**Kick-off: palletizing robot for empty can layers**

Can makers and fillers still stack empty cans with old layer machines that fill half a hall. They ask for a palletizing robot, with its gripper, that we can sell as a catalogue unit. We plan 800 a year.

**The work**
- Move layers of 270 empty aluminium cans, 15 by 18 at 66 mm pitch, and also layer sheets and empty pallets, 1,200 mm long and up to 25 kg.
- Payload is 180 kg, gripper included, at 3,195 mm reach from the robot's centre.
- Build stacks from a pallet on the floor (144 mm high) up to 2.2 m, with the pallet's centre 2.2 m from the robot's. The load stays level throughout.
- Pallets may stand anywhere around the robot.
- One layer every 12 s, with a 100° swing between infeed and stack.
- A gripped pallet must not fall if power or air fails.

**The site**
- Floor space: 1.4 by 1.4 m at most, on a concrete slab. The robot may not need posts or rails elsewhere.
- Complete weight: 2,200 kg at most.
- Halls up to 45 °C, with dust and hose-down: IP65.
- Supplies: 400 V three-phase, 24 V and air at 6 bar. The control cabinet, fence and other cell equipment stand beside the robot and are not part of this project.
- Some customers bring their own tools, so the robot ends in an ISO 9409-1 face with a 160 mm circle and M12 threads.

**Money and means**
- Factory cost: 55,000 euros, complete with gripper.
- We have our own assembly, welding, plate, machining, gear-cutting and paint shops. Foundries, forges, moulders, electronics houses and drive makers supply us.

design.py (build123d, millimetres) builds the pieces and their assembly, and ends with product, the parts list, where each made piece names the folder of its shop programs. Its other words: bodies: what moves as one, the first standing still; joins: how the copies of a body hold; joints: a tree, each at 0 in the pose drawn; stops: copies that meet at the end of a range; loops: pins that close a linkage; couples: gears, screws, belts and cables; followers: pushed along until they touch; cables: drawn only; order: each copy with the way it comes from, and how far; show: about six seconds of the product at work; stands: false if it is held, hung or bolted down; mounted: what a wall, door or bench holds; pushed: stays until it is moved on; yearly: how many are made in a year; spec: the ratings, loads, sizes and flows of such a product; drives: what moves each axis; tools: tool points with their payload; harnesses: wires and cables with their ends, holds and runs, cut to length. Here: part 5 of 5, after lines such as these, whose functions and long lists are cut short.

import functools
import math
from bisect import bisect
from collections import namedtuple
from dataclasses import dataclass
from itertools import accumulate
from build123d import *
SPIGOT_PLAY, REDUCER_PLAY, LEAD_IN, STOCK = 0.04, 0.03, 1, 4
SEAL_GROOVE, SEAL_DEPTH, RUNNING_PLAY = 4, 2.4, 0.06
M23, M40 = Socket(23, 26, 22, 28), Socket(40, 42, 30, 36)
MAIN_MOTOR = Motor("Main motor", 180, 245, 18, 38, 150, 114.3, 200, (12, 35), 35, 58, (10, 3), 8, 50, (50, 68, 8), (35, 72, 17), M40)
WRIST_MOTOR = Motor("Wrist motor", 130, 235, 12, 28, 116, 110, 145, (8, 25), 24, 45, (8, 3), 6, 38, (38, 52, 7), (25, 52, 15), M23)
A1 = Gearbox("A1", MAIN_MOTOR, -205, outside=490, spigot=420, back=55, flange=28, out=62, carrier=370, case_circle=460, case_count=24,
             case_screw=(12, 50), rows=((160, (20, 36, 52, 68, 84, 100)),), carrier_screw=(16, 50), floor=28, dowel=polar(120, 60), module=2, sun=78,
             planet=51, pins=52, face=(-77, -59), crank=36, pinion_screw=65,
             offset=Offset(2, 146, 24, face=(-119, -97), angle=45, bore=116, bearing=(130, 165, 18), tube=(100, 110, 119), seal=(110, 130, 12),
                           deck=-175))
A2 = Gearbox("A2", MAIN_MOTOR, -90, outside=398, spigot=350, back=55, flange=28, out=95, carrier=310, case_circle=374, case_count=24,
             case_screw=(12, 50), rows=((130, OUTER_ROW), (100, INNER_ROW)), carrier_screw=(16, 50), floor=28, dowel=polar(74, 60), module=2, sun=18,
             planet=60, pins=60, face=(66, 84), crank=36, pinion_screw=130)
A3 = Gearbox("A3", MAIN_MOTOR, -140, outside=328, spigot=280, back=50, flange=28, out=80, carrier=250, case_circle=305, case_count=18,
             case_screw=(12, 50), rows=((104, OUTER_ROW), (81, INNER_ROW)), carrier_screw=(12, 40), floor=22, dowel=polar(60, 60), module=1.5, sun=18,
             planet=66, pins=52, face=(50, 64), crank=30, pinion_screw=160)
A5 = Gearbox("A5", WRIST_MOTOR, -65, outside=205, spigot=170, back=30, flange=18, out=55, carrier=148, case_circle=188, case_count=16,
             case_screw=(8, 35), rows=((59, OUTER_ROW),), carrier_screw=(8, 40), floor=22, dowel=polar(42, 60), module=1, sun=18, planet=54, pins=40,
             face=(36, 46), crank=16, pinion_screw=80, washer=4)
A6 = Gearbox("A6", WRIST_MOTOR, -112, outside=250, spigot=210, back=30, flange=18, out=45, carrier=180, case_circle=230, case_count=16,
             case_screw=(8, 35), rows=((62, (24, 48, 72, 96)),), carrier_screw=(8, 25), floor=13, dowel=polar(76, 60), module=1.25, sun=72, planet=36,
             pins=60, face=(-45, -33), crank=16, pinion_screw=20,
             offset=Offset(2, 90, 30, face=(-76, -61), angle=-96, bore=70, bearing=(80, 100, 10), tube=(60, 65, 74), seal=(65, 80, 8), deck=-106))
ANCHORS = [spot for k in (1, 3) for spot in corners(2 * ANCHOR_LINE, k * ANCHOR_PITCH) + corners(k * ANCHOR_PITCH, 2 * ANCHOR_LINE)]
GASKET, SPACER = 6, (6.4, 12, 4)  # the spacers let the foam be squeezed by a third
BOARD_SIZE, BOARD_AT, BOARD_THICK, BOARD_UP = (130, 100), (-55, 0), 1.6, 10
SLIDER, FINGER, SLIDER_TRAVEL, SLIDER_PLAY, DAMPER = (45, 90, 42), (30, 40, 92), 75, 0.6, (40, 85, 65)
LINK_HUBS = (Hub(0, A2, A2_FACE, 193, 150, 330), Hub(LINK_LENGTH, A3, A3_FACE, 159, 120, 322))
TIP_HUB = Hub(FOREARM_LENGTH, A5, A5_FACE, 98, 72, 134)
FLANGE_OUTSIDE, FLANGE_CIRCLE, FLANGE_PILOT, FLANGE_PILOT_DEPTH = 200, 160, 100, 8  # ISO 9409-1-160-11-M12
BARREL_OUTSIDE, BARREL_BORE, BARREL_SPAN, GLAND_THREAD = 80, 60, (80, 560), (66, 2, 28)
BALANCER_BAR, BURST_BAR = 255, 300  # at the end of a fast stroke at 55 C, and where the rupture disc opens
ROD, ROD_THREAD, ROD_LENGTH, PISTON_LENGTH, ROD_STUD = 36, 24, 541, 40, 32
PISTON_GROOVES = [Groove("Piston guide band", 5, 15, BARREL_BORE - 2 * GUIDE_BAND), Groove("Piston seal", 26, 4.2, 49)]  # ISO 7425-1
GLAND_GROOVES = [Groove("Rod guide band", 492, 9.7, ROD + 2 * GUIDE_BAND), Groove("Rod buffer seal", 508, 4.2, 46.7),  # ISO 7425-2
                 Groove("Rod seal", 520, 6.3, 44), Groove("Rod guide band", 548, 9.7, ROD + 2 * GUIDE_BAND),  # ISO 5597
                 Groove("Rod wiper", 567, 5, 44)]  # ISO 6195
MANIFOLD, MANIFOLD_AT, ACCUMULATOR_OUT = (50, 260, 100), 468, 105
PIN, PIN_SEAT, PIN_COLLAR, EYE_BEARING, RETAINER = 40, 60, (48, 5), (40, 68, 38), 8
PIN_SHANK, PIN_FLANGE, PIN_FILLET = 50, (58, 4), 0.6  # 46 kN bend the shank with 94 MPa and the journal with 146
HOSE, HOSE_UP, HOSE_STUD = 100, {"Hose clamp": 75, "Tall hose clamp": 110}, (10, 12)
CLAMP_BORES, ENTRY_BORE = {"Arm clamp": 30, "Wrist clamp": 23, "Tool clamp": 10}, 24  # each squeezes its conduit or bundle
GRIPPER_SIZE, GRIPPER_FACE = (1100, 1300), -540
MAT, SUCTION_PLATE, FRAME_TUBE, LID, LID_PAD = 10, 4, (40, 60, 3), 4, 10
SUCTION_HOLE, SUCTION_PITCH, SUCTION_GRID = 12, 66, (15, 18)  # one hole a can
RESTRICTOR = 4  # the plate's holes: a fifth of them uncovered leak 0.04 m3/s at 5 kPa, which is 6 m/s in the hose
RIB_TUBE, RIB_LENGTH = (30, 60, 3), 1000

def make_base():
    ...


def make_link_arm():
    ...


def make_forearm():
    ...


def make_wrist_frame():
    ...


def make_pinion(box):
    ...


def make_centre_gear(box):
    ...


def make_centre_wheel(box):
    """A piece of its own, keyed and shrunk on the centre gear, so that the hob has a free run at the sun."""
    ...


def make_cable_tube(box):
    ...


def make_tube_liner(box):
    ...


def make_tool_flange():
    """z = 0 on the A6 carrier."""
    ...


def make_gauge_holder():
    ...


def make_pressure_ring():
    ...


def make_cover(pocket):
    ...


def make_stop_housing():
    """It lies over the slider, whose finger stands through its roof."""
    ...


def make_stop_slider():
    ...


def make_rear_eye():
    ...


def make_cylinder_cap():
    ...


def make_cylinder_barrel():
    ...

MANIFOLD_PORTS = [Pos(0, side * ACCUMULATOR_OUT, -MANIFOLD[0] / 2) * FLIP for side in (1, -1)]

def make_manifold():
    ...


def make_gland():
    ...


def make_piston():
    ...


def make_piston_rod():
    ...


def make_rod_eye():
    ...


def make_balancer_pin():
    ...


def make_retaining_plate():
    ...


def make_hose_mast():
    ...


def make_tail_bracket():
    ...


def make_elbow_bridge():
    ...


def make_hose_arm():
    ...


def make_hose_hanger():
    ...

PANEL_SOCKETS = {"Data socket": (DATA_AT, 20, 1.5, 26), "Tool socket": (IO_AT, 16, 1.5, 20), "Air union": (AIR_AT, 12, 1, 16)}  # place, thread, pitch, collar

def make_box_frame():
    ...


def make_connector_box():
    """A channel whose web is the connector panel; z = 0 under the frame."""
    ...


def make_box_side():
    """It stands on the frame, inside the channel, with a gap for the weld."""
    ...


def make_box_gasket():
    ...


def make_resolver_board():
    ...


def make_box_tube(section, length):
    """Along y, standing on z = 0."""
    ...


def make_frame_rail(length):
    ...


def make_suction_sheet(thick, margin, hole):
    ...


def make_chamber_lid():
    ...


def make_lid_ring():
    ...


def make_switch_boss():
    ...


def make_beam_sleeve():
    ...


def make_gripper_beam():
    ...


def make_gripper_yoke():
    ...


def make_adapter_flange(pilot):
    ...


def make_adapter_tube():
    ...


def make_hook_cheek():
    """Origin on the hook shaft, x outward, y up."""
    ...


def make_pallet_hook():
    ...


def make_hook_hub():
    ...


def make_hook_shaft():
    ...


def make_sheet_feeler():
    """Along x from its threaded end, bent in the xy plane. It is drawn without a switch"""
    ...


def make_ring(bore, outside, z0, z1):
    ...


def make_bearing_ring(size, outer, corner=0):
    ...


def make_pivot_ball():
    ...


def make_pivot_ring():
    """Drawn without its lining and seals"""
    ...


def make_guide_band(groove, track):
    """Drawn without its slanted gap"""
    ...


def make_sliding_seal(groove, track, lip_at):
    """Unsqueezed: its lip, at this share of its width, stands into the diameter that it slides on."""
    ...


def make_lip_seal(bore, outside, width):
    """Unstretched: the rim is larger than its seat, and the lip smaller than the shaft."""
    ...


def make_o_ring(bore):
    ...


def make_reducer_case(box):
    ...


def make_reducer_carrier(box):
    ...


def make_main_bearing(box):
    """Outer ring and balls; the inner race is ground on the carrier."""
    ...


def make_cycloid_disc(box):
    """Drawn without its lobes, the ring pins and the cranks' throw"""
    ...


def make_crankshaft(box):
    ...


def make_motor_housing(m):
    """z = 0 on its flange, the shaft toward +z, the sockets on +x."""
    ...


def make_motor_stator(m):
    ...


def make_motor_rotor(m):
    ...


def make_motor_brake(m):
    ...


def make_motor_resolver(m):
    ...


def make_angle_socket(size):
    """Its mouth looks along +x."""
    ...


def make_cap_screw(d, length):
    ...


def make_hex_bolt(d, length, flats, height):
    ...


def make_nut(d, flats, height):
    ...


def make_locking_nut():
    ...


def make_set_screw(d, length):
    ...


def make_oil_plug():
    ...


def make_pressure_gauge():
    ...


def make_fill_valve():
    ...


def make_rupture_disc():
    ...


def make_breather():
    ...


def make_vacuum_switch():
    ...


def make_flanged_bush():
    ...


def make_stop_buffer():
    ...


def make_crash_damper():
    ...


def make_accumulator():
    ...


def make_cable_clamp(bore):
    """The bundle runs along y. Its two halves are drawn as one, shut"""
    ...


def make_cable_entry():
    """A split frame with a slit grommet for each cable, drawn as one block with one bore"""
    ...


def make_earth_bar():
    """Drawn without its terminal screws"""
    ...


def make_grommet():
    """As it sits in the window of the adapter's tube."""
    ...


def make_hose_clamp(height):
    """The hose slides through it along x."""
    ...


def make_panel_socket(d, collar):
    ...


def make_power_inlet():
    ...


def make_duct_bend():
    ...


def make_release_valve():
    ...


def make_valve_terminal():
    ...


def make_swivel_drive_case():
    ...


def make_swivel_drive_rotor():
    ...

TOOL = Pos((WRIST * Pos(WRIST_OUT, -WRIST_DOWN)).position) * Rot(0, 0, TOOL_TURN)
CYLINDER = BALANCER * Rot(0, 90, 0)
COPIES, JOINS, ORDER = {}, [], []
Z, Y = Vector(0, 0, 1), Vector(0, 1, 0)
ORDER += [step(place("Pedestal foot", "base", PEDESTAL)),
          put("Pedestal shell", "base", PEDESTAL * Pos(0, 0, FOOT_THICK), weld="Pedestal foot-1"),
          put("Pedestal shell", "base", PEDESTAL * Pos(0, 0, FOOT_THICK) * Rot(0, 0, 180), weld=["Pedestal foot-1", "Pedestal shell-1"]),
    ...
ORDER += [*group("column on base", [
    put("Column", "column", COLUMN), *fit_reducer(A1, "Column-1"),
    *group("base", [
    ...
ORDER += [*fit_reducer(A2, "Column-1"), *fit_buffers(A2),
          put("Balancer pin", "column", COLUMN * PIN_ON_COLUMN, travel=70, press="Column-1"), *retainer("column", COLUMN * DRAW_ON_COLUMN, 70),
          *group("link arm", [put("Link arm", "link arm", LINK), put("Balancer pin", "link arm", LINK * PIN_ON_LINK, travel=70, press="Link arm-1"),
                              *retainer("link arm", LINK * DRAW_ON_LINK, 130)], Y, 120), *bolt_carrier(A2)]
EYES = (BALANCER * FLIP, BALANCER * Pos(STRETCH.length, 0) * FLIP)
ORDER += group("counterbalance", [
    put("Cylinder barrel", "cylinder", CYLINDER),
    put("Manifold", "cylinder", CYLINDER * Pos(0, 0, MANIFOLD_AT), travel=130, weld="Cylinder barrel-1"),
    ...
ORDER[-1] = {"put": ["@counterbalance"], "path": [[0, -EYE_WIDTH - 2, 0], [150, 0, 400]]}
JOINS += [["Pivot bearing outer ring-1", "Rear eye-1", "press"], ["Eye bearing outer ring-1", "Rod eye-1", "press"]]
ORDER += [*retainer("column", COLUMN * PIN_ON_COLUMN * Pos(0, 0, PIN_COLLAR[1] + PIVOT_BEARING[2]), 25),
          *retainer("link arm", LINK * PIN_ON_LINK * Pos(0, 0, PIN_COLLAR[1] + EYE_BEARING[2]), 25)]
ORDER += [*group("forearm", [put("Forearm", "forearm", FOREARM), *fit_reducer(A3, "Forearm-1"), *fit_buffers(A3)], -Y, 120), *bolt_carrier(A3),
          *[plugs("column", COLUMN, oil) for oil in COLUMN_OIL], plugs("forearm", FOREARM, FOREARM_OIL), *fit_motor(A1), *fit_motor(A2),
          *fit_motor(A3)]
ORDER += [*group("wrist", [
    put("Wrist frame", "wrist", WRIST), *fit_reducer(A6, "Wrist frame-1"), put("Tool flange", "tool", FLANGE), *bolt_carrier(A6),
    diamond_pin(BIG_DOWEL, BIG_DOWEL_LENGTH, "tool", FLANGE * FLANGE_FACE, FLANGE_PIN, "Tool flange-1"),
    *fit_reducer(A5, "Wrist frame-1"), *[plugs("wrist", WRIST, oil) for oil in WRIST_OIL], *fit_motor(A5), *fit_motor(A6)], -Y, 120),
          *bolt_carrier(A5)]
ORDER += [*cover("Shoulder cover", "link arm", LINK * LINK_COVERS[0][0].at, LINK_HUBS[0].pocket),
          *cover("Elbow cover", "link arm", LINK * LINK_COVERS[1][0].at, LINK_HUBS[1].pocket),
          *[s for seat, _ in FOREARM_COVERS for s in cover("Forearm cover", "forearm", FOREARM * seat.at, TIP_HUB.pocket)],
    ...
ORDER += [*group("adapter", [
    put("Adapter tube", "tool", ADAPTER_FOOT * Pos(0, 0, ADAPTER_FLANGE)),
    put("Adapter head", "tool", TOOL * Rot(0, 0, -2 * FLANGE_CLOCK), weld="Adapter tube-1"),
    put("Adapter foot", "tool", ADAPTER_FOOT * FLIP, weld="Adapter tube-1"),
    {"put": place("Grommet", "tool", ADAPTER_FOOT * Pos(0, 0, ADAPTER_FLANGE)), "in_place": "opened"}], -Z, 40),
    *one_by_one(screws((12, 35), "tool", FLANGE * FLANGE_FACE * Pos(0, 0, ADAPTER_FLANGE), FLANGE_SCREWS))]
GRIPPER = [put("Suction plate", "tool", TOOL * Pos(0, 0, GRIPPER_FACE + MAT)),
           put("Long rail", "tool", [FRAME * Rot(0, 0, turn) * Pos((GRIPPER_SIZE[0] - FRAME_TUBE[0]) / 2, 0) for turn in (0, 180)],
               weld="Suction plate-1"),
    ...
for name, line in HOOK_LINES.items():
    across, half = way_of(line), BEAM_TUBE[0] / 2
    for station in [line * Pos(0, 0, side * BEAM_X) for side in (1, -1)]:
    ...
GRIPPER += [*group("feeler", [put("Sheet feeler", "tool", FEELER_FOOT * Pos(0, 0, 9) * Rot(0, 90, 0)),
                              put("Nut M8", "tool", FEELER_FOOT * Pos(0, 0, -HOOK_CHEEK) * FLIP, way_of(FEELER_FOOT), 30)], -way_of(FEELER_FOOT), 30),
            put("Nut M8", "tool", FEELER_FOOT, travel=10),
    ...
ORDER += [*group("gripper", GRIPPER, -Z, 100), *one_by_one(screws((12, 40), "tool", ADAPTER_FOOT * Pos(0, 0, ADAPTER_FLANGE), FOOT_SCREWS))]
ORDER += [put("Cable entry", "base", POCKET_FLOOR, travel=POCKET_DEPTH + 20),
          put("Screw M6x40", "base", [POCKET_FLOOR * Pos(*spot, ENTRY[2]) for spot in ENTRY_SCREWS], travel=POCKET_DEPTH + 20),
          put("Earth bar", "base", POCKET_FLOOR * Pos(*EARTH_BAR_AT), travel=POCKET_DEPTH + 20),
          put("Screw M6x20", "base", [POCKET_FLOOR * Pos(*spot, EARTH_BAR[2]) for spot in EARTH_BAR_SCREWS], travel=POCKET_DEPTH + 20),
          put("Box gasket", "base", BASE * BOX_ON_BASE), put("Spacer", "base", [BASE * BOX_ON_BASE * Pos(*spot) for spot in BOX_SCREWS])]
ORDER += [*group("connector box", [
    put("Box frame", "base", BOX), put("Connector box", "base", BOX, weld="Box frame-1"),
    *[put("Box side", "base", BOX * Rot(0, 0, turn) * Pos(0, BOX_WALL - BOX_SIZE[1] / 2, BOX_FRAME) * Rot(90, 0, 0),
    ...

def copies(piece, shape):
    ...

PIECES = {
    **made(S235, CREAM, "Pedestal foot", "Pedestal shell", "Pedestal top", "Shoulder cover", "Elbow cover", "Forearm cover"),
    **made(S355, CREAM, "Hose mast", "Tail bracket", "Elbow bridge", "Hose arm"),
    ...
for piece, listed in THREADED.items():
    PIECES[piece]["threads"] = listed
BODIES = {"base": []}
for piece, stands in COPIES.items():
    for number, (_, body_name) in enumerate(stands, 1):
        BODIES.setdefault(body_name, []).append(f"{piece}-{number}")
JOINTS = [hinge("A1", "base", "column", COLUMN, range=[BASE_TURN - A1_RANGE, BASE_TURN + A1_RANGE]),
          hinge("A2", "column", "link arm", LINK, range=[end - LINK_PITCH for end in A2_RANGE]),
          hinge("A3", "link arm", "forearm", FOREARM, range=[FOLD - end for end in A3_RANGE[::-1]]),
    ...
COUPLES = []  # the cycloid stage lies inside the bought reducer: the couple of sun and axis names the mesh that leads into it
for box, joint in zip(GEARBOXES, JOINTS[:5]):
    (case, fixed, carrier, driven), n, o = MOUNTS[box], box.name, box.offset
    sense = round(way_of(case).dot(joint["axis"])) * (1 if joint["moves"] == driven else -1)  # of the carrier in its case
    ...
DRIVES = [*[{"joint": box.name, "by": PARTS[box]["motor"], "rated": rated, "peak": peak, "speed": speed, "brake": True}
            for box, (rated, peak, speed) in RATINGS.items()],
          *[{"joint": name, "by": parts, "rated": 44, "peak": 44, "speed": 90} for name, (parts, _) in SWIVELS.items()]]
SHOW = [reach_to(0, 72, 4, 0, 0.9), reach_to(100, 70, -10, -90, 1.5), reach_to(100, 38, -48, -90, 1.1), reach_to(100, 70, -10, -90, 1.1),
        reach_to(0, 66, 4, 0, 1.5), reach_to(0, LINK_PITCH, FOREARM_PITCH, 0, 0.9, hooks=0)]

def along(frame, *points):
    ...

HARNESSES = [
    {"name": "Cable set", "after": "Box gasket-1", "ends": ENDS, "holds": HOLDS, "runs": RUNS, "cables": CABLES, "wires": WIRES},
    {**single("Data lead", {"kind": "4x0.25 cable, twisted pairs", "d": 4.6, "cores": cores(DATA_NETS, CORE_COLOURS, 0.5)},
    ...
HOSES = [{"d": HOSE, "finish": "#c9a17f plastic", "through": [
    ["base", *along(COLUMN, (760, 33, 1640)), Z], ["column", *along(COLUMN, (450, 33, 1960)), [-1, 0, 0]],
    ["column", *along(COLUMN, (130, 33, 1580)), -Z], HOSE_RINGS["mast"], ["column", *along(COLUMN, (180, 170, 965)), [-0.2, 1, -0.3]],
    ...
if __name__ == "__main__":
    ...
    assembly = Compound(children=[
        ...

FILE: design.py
        *copies("Base", make_base()),  # Base
        *copies("Stop slider", make_stop_slider()),  # Stop slider
        *copies("Stop housing", make_stop_housing()),  # Stop housing
        *copies("Crash damper", make_crash_damper()),  # Crash damper
        *copies("Screw M8x35", make_cap_screw(8, 35)),  # Screw M8x35
        *copies("Screw M10x50", make_cap_screw(10, 50)),  # Screw M10x50
        *copies("O-ring 16", make_o_ring(16)),  # O-ring 16
        *copies("Screw M16x50", make_cap_screw(16, 50)),  # Screw M16x50
        *copies("Oil plug", make_oil_plug()),  # Oil plug
        *copies("Washer M24", make_ring(25, 44, 0, 4)),  # Washer M24
        *copies("Bolt M24x65", make_hex_bolt(24, 65, 36, 15)),  # Bolt M24x65
        *copies("A2 reducer case", make_reducer_case(A2)),  # A2 reducer case
        *copies("A2 reducer carrier", make_reducer_carrier(A2)),  # A2 reducer carrier
        *copies("A2 main bearing", make_main_bearing(A2)),  # A2 main bearing
        *copies("A2 output seal", make_lip_seal(A2.carrier - SPIGOT_PLAY, A2.race[0], 7)),  # A2 output seal
        *copies("A2 cycloid disc", make_cycloid_disc(A2)),  # A2 cycloid disc
        *copies("A2 crankshaft", make_crankshaft(A2)),  # A2 crankshaft
        *copies("O-ring 345", make_o_ring(345)),  # O-ring 345

        *copies("Main motor input seal", make_lip_seal(*MAIN_MOTOR.seal)),  # Main motor input seal
        *copies("O-ring 298", make_o_ring(298)),  # O-ring 298
        *copies("Stop buffer", make_stop_buffer()),  # Stop buffer
        *copies("Screw M8x25", make_cap_screw(8, 25)),  # Screw M8x25
        *copies("Balancer pin", make_balancer_pin()),  # Balancer pin
        *copies("Retaining plate", make_retaining_plate()),  # Retaining plate
        *copies("Screw M10x70", make_cap_screw(10, 70)),  # Screw M10x70
        *copies("Link arm", make_link_arm()),  # Link arm
        *copies("Screw M10x130", make_cap_screw(10, 130)),  # Screw M10x130
        *copies("Cylinder barrel", make_cylinder_barrel()),  # Cylinder barrel
        *copies("Manifold", make_manifold()),  # Manifold
        *copies("Cylinder cap", make_cylinder_cap()),  # Cylinder cap
        *copies("Rear eye", make_rear_eye()),  # Rear eye
        *copies("Piston rod", make_piston_rod()),  # Piston rod
        *copies("O-ring 21", make_o_ring(21)),  # O-ring 21
        *copies("Piston", make_piston()),  # Piston
        *copies("Set screw", make_set_screw(6, 12)),  # Set screw
        *copies("Piston guide band", make_guide_band(PISTON_GROOVES[0], BARREL_BORE - RUNNING_PLAY)),  # Piston guide band
        *copies("Piston seal", make_sliding_seal(PISTON_GROOVES[1], BARREL_BORE, 0.5)),  # Piston seal
        *copies("Gland", make_gland()),  # Gland
        *copies("O-ring 57", make_o_ring(57)),  # O-ring 57
        *copies("Rod guide band", make_guide_band(GLAND_GROOVES[0], ROD)),  # Rod guide band
        *copies("Rod buffer seal", make_sliding_seal(GLAND_GROOVES[1], ROD, 0.4)),  # Rod buffer seal
        *copies("Rod seal", make_sliding_seal(GLAND_GROOVES[2], ROD, 0.2)),  # Rod seal
        *copies("Rod wiper", make_sliding_seal(GLAND_GROOVES[4], ROD, 0.8)),  # Rod wiper
        *copies("Rod eye", make_rod_eye()),  # Rod eye
        *copies("Accumulator", make_accumulator()),  # Accumulator
        *copies("Pressure gauge", make_pressure_gauge()),  # Pressure gauge
        *copies("Fill valve", make_fill_valve()),  # Fill valve
        *copies("Rupture disc", make_rupture_disc()),  # Rupture disc
        *copies("Breather", make_breather()),  # Breather
        *copies("Pivot bearing inner ring", make_pivot_ball()),  # Pivot bearing inner ring
        *copies("Pivot bearing outer ring", make_pivot_ring()),  # Pivot bearing outer ring
        *copies("Eye bearing inner ring", make_bearing_ring(EYE_BEARING, outer=False, corner=PIN_FILLET)),  # Eye bearing inner ring
        *copies("Eye bearing outer ring", make_bearing_ring(EYE_BEARING, outer=True)),  # Eye bearing outer ring
        *copies("Screw M10x25", make_cap_screw(10, 25)),  # Screw M10x25
        *copies("Forearm", make_forearm()),  # Forearm
        *copies("A3 reducer case", make_reducer_case(A3)),  # A3 reducer case
        *copies("A3 reducer carrier", make_reducer_carrier(A3)),  # A3 reducer carrier
        *copies("A3 main bearing", make_main_bearing(A3)),  # A3 main bearing
        *copies("A3 output seal", make_lip_seal(A3.carrier - SPIGOT_PLAY, A3.race[0], 7)),  # A3 output seal
        *copies("A3 cycloid disc", make_cycloid_disc(A3)),  # A3 cycloid disc
        *copies("A3 crankshaft", make_crankshaft(A3)),  # A3 crankshaft
        *copies("O-ring 275", make_o_ring(275)),  # O-ring 275
        *copies("O-ring 238", make_o_ring(238)),  # O-ring 238
        *copies("Screw M12x40", make_cap_screw(12, 40)),  # Screw M12x40
        *copies("Main motor power socket", make_angle_socket(M40)),  # Main motor power socket
        *copies("Main motor socket", make_angle_socket(M23)),  # Main motor socket
        *copies("Main motor housing", make_motor_housing(MAIN_MOTOR)),  # Main motor housing
        *copies("Main motor stator", make_motor_stator(MAIN_MOTOR)),  # Main motor stator
        *copies("Main motor brake", make_motor_brake(MAIN_MOTOR)),  # Main motor brake
        *copies("Main motor resolver", make_motor_resolver(MAIN_MOTOR)),  # Main motor resolver
        *copies("Main motor rotor", make_motor_rotor(MAIN_MOTOR)),  # Main motor rotor
        *copies("Main motor bearing inner ring", make_bearing_ring(MAIN_MOTOR.bearing, outer=False)),  # Main motor bearing inner ring
        *copies("Main motor bearing outer ring", make_bearing_ring(MAIN_MOTOR.bearing, outer=True)),  # Main motor bearing outer ring
        *copies("A1 pinion", make_pinion(A1)),  # A1 pinion
        *copies("Screw M8x65", make_cap_screw(8, 65)),  # Screw M8x65
        *copies("Screw M12x35", make_cap_screw(12, 35)),  # Screw M12x35
        *copies("A2 pinion", make_pinion(A2)),  # A2 pinion
        *copies("Screw M8x130", make_cap_screw(8, 130)),  # Screw M8x130
        *copies("A3 pinion", make_pinion(A3)),  # A3 pinion
        *copies("Screw M8x160", make_cap_screw(8, 160)),  # Screw M8x160
        *copies("Wrist frame", make_wrist_frame()),  # Wrist frame
        *copies("A6 reducer case", make_reducer_case(A6)),  # A6 reducer case
        *copies("A6 reducer carrier", make_reducer_carrier(A6)),  # A6 reducer carrier
        *copies("A6 main bearing", make_main_bearing(A6)),  # A6 main bearing
        *copies("A6 output seal", make_lip_seal(A6.carrier - SPIGOT_PLAY, A6.race[0], 7)),  # A6 output seal
        *copies("A6 cycloid disc", make_cycloid_disc(A6)),  # A6 cycloid disc
        *copies("A6 crankshaft", make_crankshaft(A6)),  # A6 crankshaft
        *copies("O-ring 205", make_o_ring(205)),  # O-ring 205
        *copies("A6 carrier bearing inner ring", make_bearing_ring(A6.offset.bearing, outer=False)),  # A6 carrier bearing inner ring
        *copies("A6 carrier bearing outer ring", make_bearing_ring(A6.offset.bearing, outer=True)),  # A6 carrier bearing outer ring
        *copies("A6 centre gear", make_centre_gear(A6)),  # A6 centre gear
        *copies("A6 centre wheel", make_centre_wheel(A6)),  # A6 centre wheel
        *copies("A6 gear bearing inner ring", make_bearing_ring(A6.offset.bearing, outer=False)),  # A6 gear bearing inner ring
        *copies("A6 gear bearing outer ring", make_bearing_ring(A6.offset.bearing, outer=True)),  # A6 gear bearing outer ring
        *copies("A6 tube seal", make_lip_seal(*A6.offset.seal)),  # A6 tube seal
        *copies("A6 gauge holder", make_gauge_holder()),  # A6 gauge holder
        *copies("Screw M6x65", make_cap_screw(6, 65)),  # Screw M6x65
        *copies("A6 cable tube", make_cable_tube(A6)),  # A6 cable tube
        *copies("O-ring 64", make_o_ring(64)),  # O-ring 64
        *copies("A6 tube liner", make_tube_liner(A6)),  # A6 tube liner
        *copies("O-ring 55", make_o_ring(55)),  # O-ring 55
        *copies("O-ring 168", make_o_ring(168)),  # O-ring 168
        *copies("Tool flange", make_tool_flange()),  # Tool flange
        *copies("A5 reducer case", make_reducer_case(A5)),  # A5 reducer case
        *copies("A5 reducer carrier", make_reducer_carrier(A5)),  # A5 reducer carrier
        *copies("A5 main bearing", make_main_bearing(A5)),  # A5 main bearing
        *copies("A5 output seal", make_lip_seal(A5.carrier - SPIGOT_PLAY, A5.race[0], 7)),  # A5 output seal
        *copies("A5 cycloid disc", make_cycloid_disc(A5)),  # A5 cycloid disc
        *copies("A5 crankshaft", make_crankshaft(A5)),  # A5 crankshaft
        *copies("O-ring 165", make_o_ring(165)),  # O-ring 165
        *copies("Wrist motor input seal", make_lip_seal(*WRIST_MOTOR.seal)),  # Wrist motor input seal
        *copies("O-ring 136", make_o_ring(136)),  # O-ring 136
        *copies("Wrist motor socket", make_angle_socket(M23)),  # Wrist motor socket
        *copies("Wrist motor housing", make_motor_housing(WRIST_MOTOR)),  # Wrist motor housing
        *copies("Wrist motor stator", make_motor_stator(WRIST_MOTOR)),  # Wrist motor stator
        *copies("Wrist motor brake", make_motor_brake(WRIST_MOTOR)),  # Wrist motor brake
        *copies("Wrist motor resolver", make_motor_resolver(WRIST_MOTOR)),  # Wrist motor resolver
        *copies("Wrist motor rotor", make_motor_rotor(WRIST_MOTOR)),  # Wrist motor rotor
        *copies("Wrist motor bearing inner ring", make_bearing_ring(WRIST_MOTOR.bearing, outer=False)),  # Wrist motor bearing inner ring
        *copies("Wrist motor bearing outer ring", make_bearing_ring(WRIST_MOTOR.bearing, outer=True)),  # Wrist motor bearing outer ring
        *copies("A5 pinion", make_pinion(A5)),  # A5 pinion
        *copies("Screw M6x80", make_cap_screw(6, 80)),  # Screw M6x80
        *copies("A6 pinion", make_pinion(A6)),  # A6 pinion
        *copies("Screw M6x20", make_cap_screw(6, 20)),  # Screw M6x20
        *copies("Pressure ring", make_pressure_ring()),  # Pressure ring
        *copies("Screw M8x40", make_cap_screw(8, 40)),  # Screw M8x40
        *copies("Shoulder cover", make_cover(LINK_HUBS[0].pocket)),  # Shoulder cover
        *copies("Screw M6x12", make_cap_screw(6, 12)),  # Screw M6x12
        *copies("Elbow cover", make_cover(LINK_HUBS[1].pocket)),  # Elbow cover
        *copies("Forearm cover", make_cover(TIP_HUB.pocket)),  # Forearm cover
        *copies("Hose mast", make_hose_mast()),  # Hose mast
        *copies("Tail bracket", make_tail_bracket()),  # Tail bracket
        *copies("Elbow bridge", make_elbow_bridge()),  # Elbow bridge
        *copies("Hose arm", make_hose_arm()),  # Hose arm
        *copies("Hose hanger", make_hose_hanger()),  # Hose hanger
        *copies("Arm clamp", make_cable_clamp(CLAMP_BORES["Arm clamp"])),  # Arm clamp
        *copies("Wrist clamp", make_cable_clamp(CLAMP_BORES["Wrist clamp"])),  # Wrist clamp
        *copies("Hose clamp", make_hose_clamp(HOSE_UP["Hose clamp"])),  # Hose clamp
        *copies("Tall hose clamp", make_hose_clamp(HOSE_UP["Tall hose clamp"])),  # Tall hose clamp
        *copies("Adapter tube", make_adapter_tube()),  # Adapter tube
        *copies("Adapter head", make_adapter_flange(pilot=True)),  # Adapter head
        *copies("Adapter foot", make_adapter_flange(pilot=False)),  # Adapter foot
        *copies("Grommet", make_grommet()),  # Grommet
        *copies("Suction plate", make_suction_sheet(SUCTION_PLATE, 4, RESTRICTOR)),  # Suction plate
        *copies("Long rail", make_frame_rail(GRIPPER_SIZE[1])),  # Long rail
        *copies("Short rail", make_frame_rail(GRIPPER_SIZE[0])),  # Short rail
        *copies("Chamber rib", make_box_tube(RIB_TUBE, RIB_LENGTH)),  # Chamber rib
        *copies("Chamber lid", make_chamber_lid()),  # Chamber lid
        *copies("Gripper beam", make_gripper_beam()),  # Gripper beam
        *copies("Beam sleeve", make_beam_sleeve()),  # Beam sleeve
        *copies("Lid ring", make_lid_ring()),  # Lid ring
        *copies("Switch boss", make_switch_boss()),  # Switch boss
        *copies("Gripper yoke", make_gripper_yoke()),  # Gripper yoke
        *copies("Suction mat", make_suction_sheet(MAT, 6, SUCTION_HOLE)),  # Suction mat
        *copies("Hook cheek", make_hook_cheek()),  # Hook cheek
        *copies("Flanged bush", make_flanged_bush()),  # Flanged bush
        *copies("Hook hub", make_hook_hub()),  # Hook hub
        *copies("Pallet hook", make_pallet_hook()),  # Pallet hook
        *copies("Screw M8x90", make_cap_screw(8, 90)),  # Screw M8x90
        *copies("Locking nut", make_locking_nut()),  # Locking nut
        *copies("Swivel drive case", make_swivel_drive_case()),  # Swivel drive case
        *copies("Swivel drive rotor", make_swivel_drive_rotor()),  # Swivel drive rotor
        *copies("Screw M6x110", make_cap_screw(6, 110)),  # Screw M6x110
        *copies("Hook shaft", make_hook_shaft()),  # Hook shaft
        *copies("Sheet feeler", make_sheet_feeler()),  # Sheet feeler
        *copies("Nut M8", make_nut(8, 13, 6.8)),  # Nut M8
        *copies("Duct bend", make_duct_bend()),  # Duct bend
        *copies("Screw M5x12", make_cap_screw(5, 12)),  # Screw M5x12
        *copies("Release valve", make_release_valve()),  # Release valve
        *copies("Vacuum switch", make_vacuum_switch()),  # Vacuum switch
        *copies("Valve terminal", make_valve_terminal()),  # Valve terminal
        *copies("Tool clamp", make_cable_clamp(CLAMP_BORES["Tool clamp"])),  # Tool clamp
        *copies("Cable entry", make_cable_entry()),  # Cable entry
        *copies("Screw M6x40", make_cap_screw(6, 40)),  # Screw M6x40
        *copies("Earth bar", make_earth_bar()),  # Earth bar
        *copies("Box gasket", make_box_gasket()),  # Box gasket
        *copies("Spacer", make_ring(*SPACER[:2], 0, SPACER[2])),  # Spacer
        *copies("Box frame", make_box_frame()),  # Box frame
        *copies("Connector box", make_connector_box()),  # Connector box
        *copies("Box side", make_box_side()),  # Box side
        *copies("Standoff", make_ring(3, 4.2, 0, BOARD_UP)),  # Standoff
        *copies("Power inlet", make_power_inlet()),  # Power inlet
        *copies("Screw M4x12", make_cap_screw(4, 12)),  # Screw M4x12
        *copies("Nut M4", make_nut(4, 7, 3.2)),  # Nut M4
        *copies("Data socket", make_panel_socket(*PANEL_SOCKETS["Data socket"][1::2])),  # Data socket
        *copies("Lock nut M20", make_nut(20, 24, 4)),  # Lock nut M20
        *copies("Tool socket", make_panel_socket(*PANEL_SOCKETS["Tool socket"][1::2])),  # Tool socket
        *copies("Lock nut M16", make_nut(16, 19, 4)),  # Lock nut M16
        *copies("Air union", make_panel_socket(*PANEL_SOCKETS["Air union"][1::2])),  # Air union
        *copies("Lock nut M12", make_nut(12, 15, 4)),  # Lock nut M12
        *copies("Nut M6", make_nut(6, 10, 5.2)),  # Nut M6
        *copies("Resolver board", make_resolver_board()),  # Resolver board
        *copies("Screw M3x6", make_cap_screw(3, 6)),  # Screw M3x6
    ])

ARM_KG, PEDESTAL_KG, TOOLING_KG = 1093, 600, 125

product = {
    "name": "Five-axis palletizing robot on a pedestal, with layer gripper",
    "yearly": 800,
    "pieces": PIECES,
    "bodies": BODIES,
    "joins": JOINS,
    "joints": JOINTS,
    "stops": [{"joint": "stop slider", "at": at, "between": ["Stop slider-1", f"Crash damper-{k}"]}
              for k, at in ((1, 2 * SLIDER_TRAVEL), (2, 0))],
    "loops": [{"between": ["rod", "link arm"], "at": EYES[1].position, "axis": Y}],
    "couples": COUPLES,
    "followers": [{"joint": "stop slider", "between": ["Stop slider-1", "Column-1"], "pushed": True}],
    "drives": DRIVES,
    "tools": [{"on": "Tool flange-1", "at": TOOL.position, "payload_kg": 180}],
    "harnesses": HARNESSES,
    "cables": HOSES,
    "order": ORDER,
    "show": SHOW,
    "stands": False,
    "mounted": ["Pedestal foot-1", *[f"Floor anchor-{k + 1}" for k in range(len(ANCHORS))]],
    "spec": {"grams": 1000 * (ARM_KG + PEDESTAL_KG + TOOLING_KG), "volts": 400, "ip": 65, "mates": [["Tool flange-1", f"PCD {FLANGE_CIRCLE}"]],
             "flows": [{"of": "hydraulic oil", "bar": BALANCER_BAR, "in": along(CYLINDER, ((BARREL_BORE + ROD) / 4, 0, MANIFOLD_AT))[0],
                        "out": along(CYLINDER * Pos(0, 0, MANIFOLD_AT) * MANIFOLD_PORTS[0], (0, 0, 10))[0], "bore": 6}]},
}
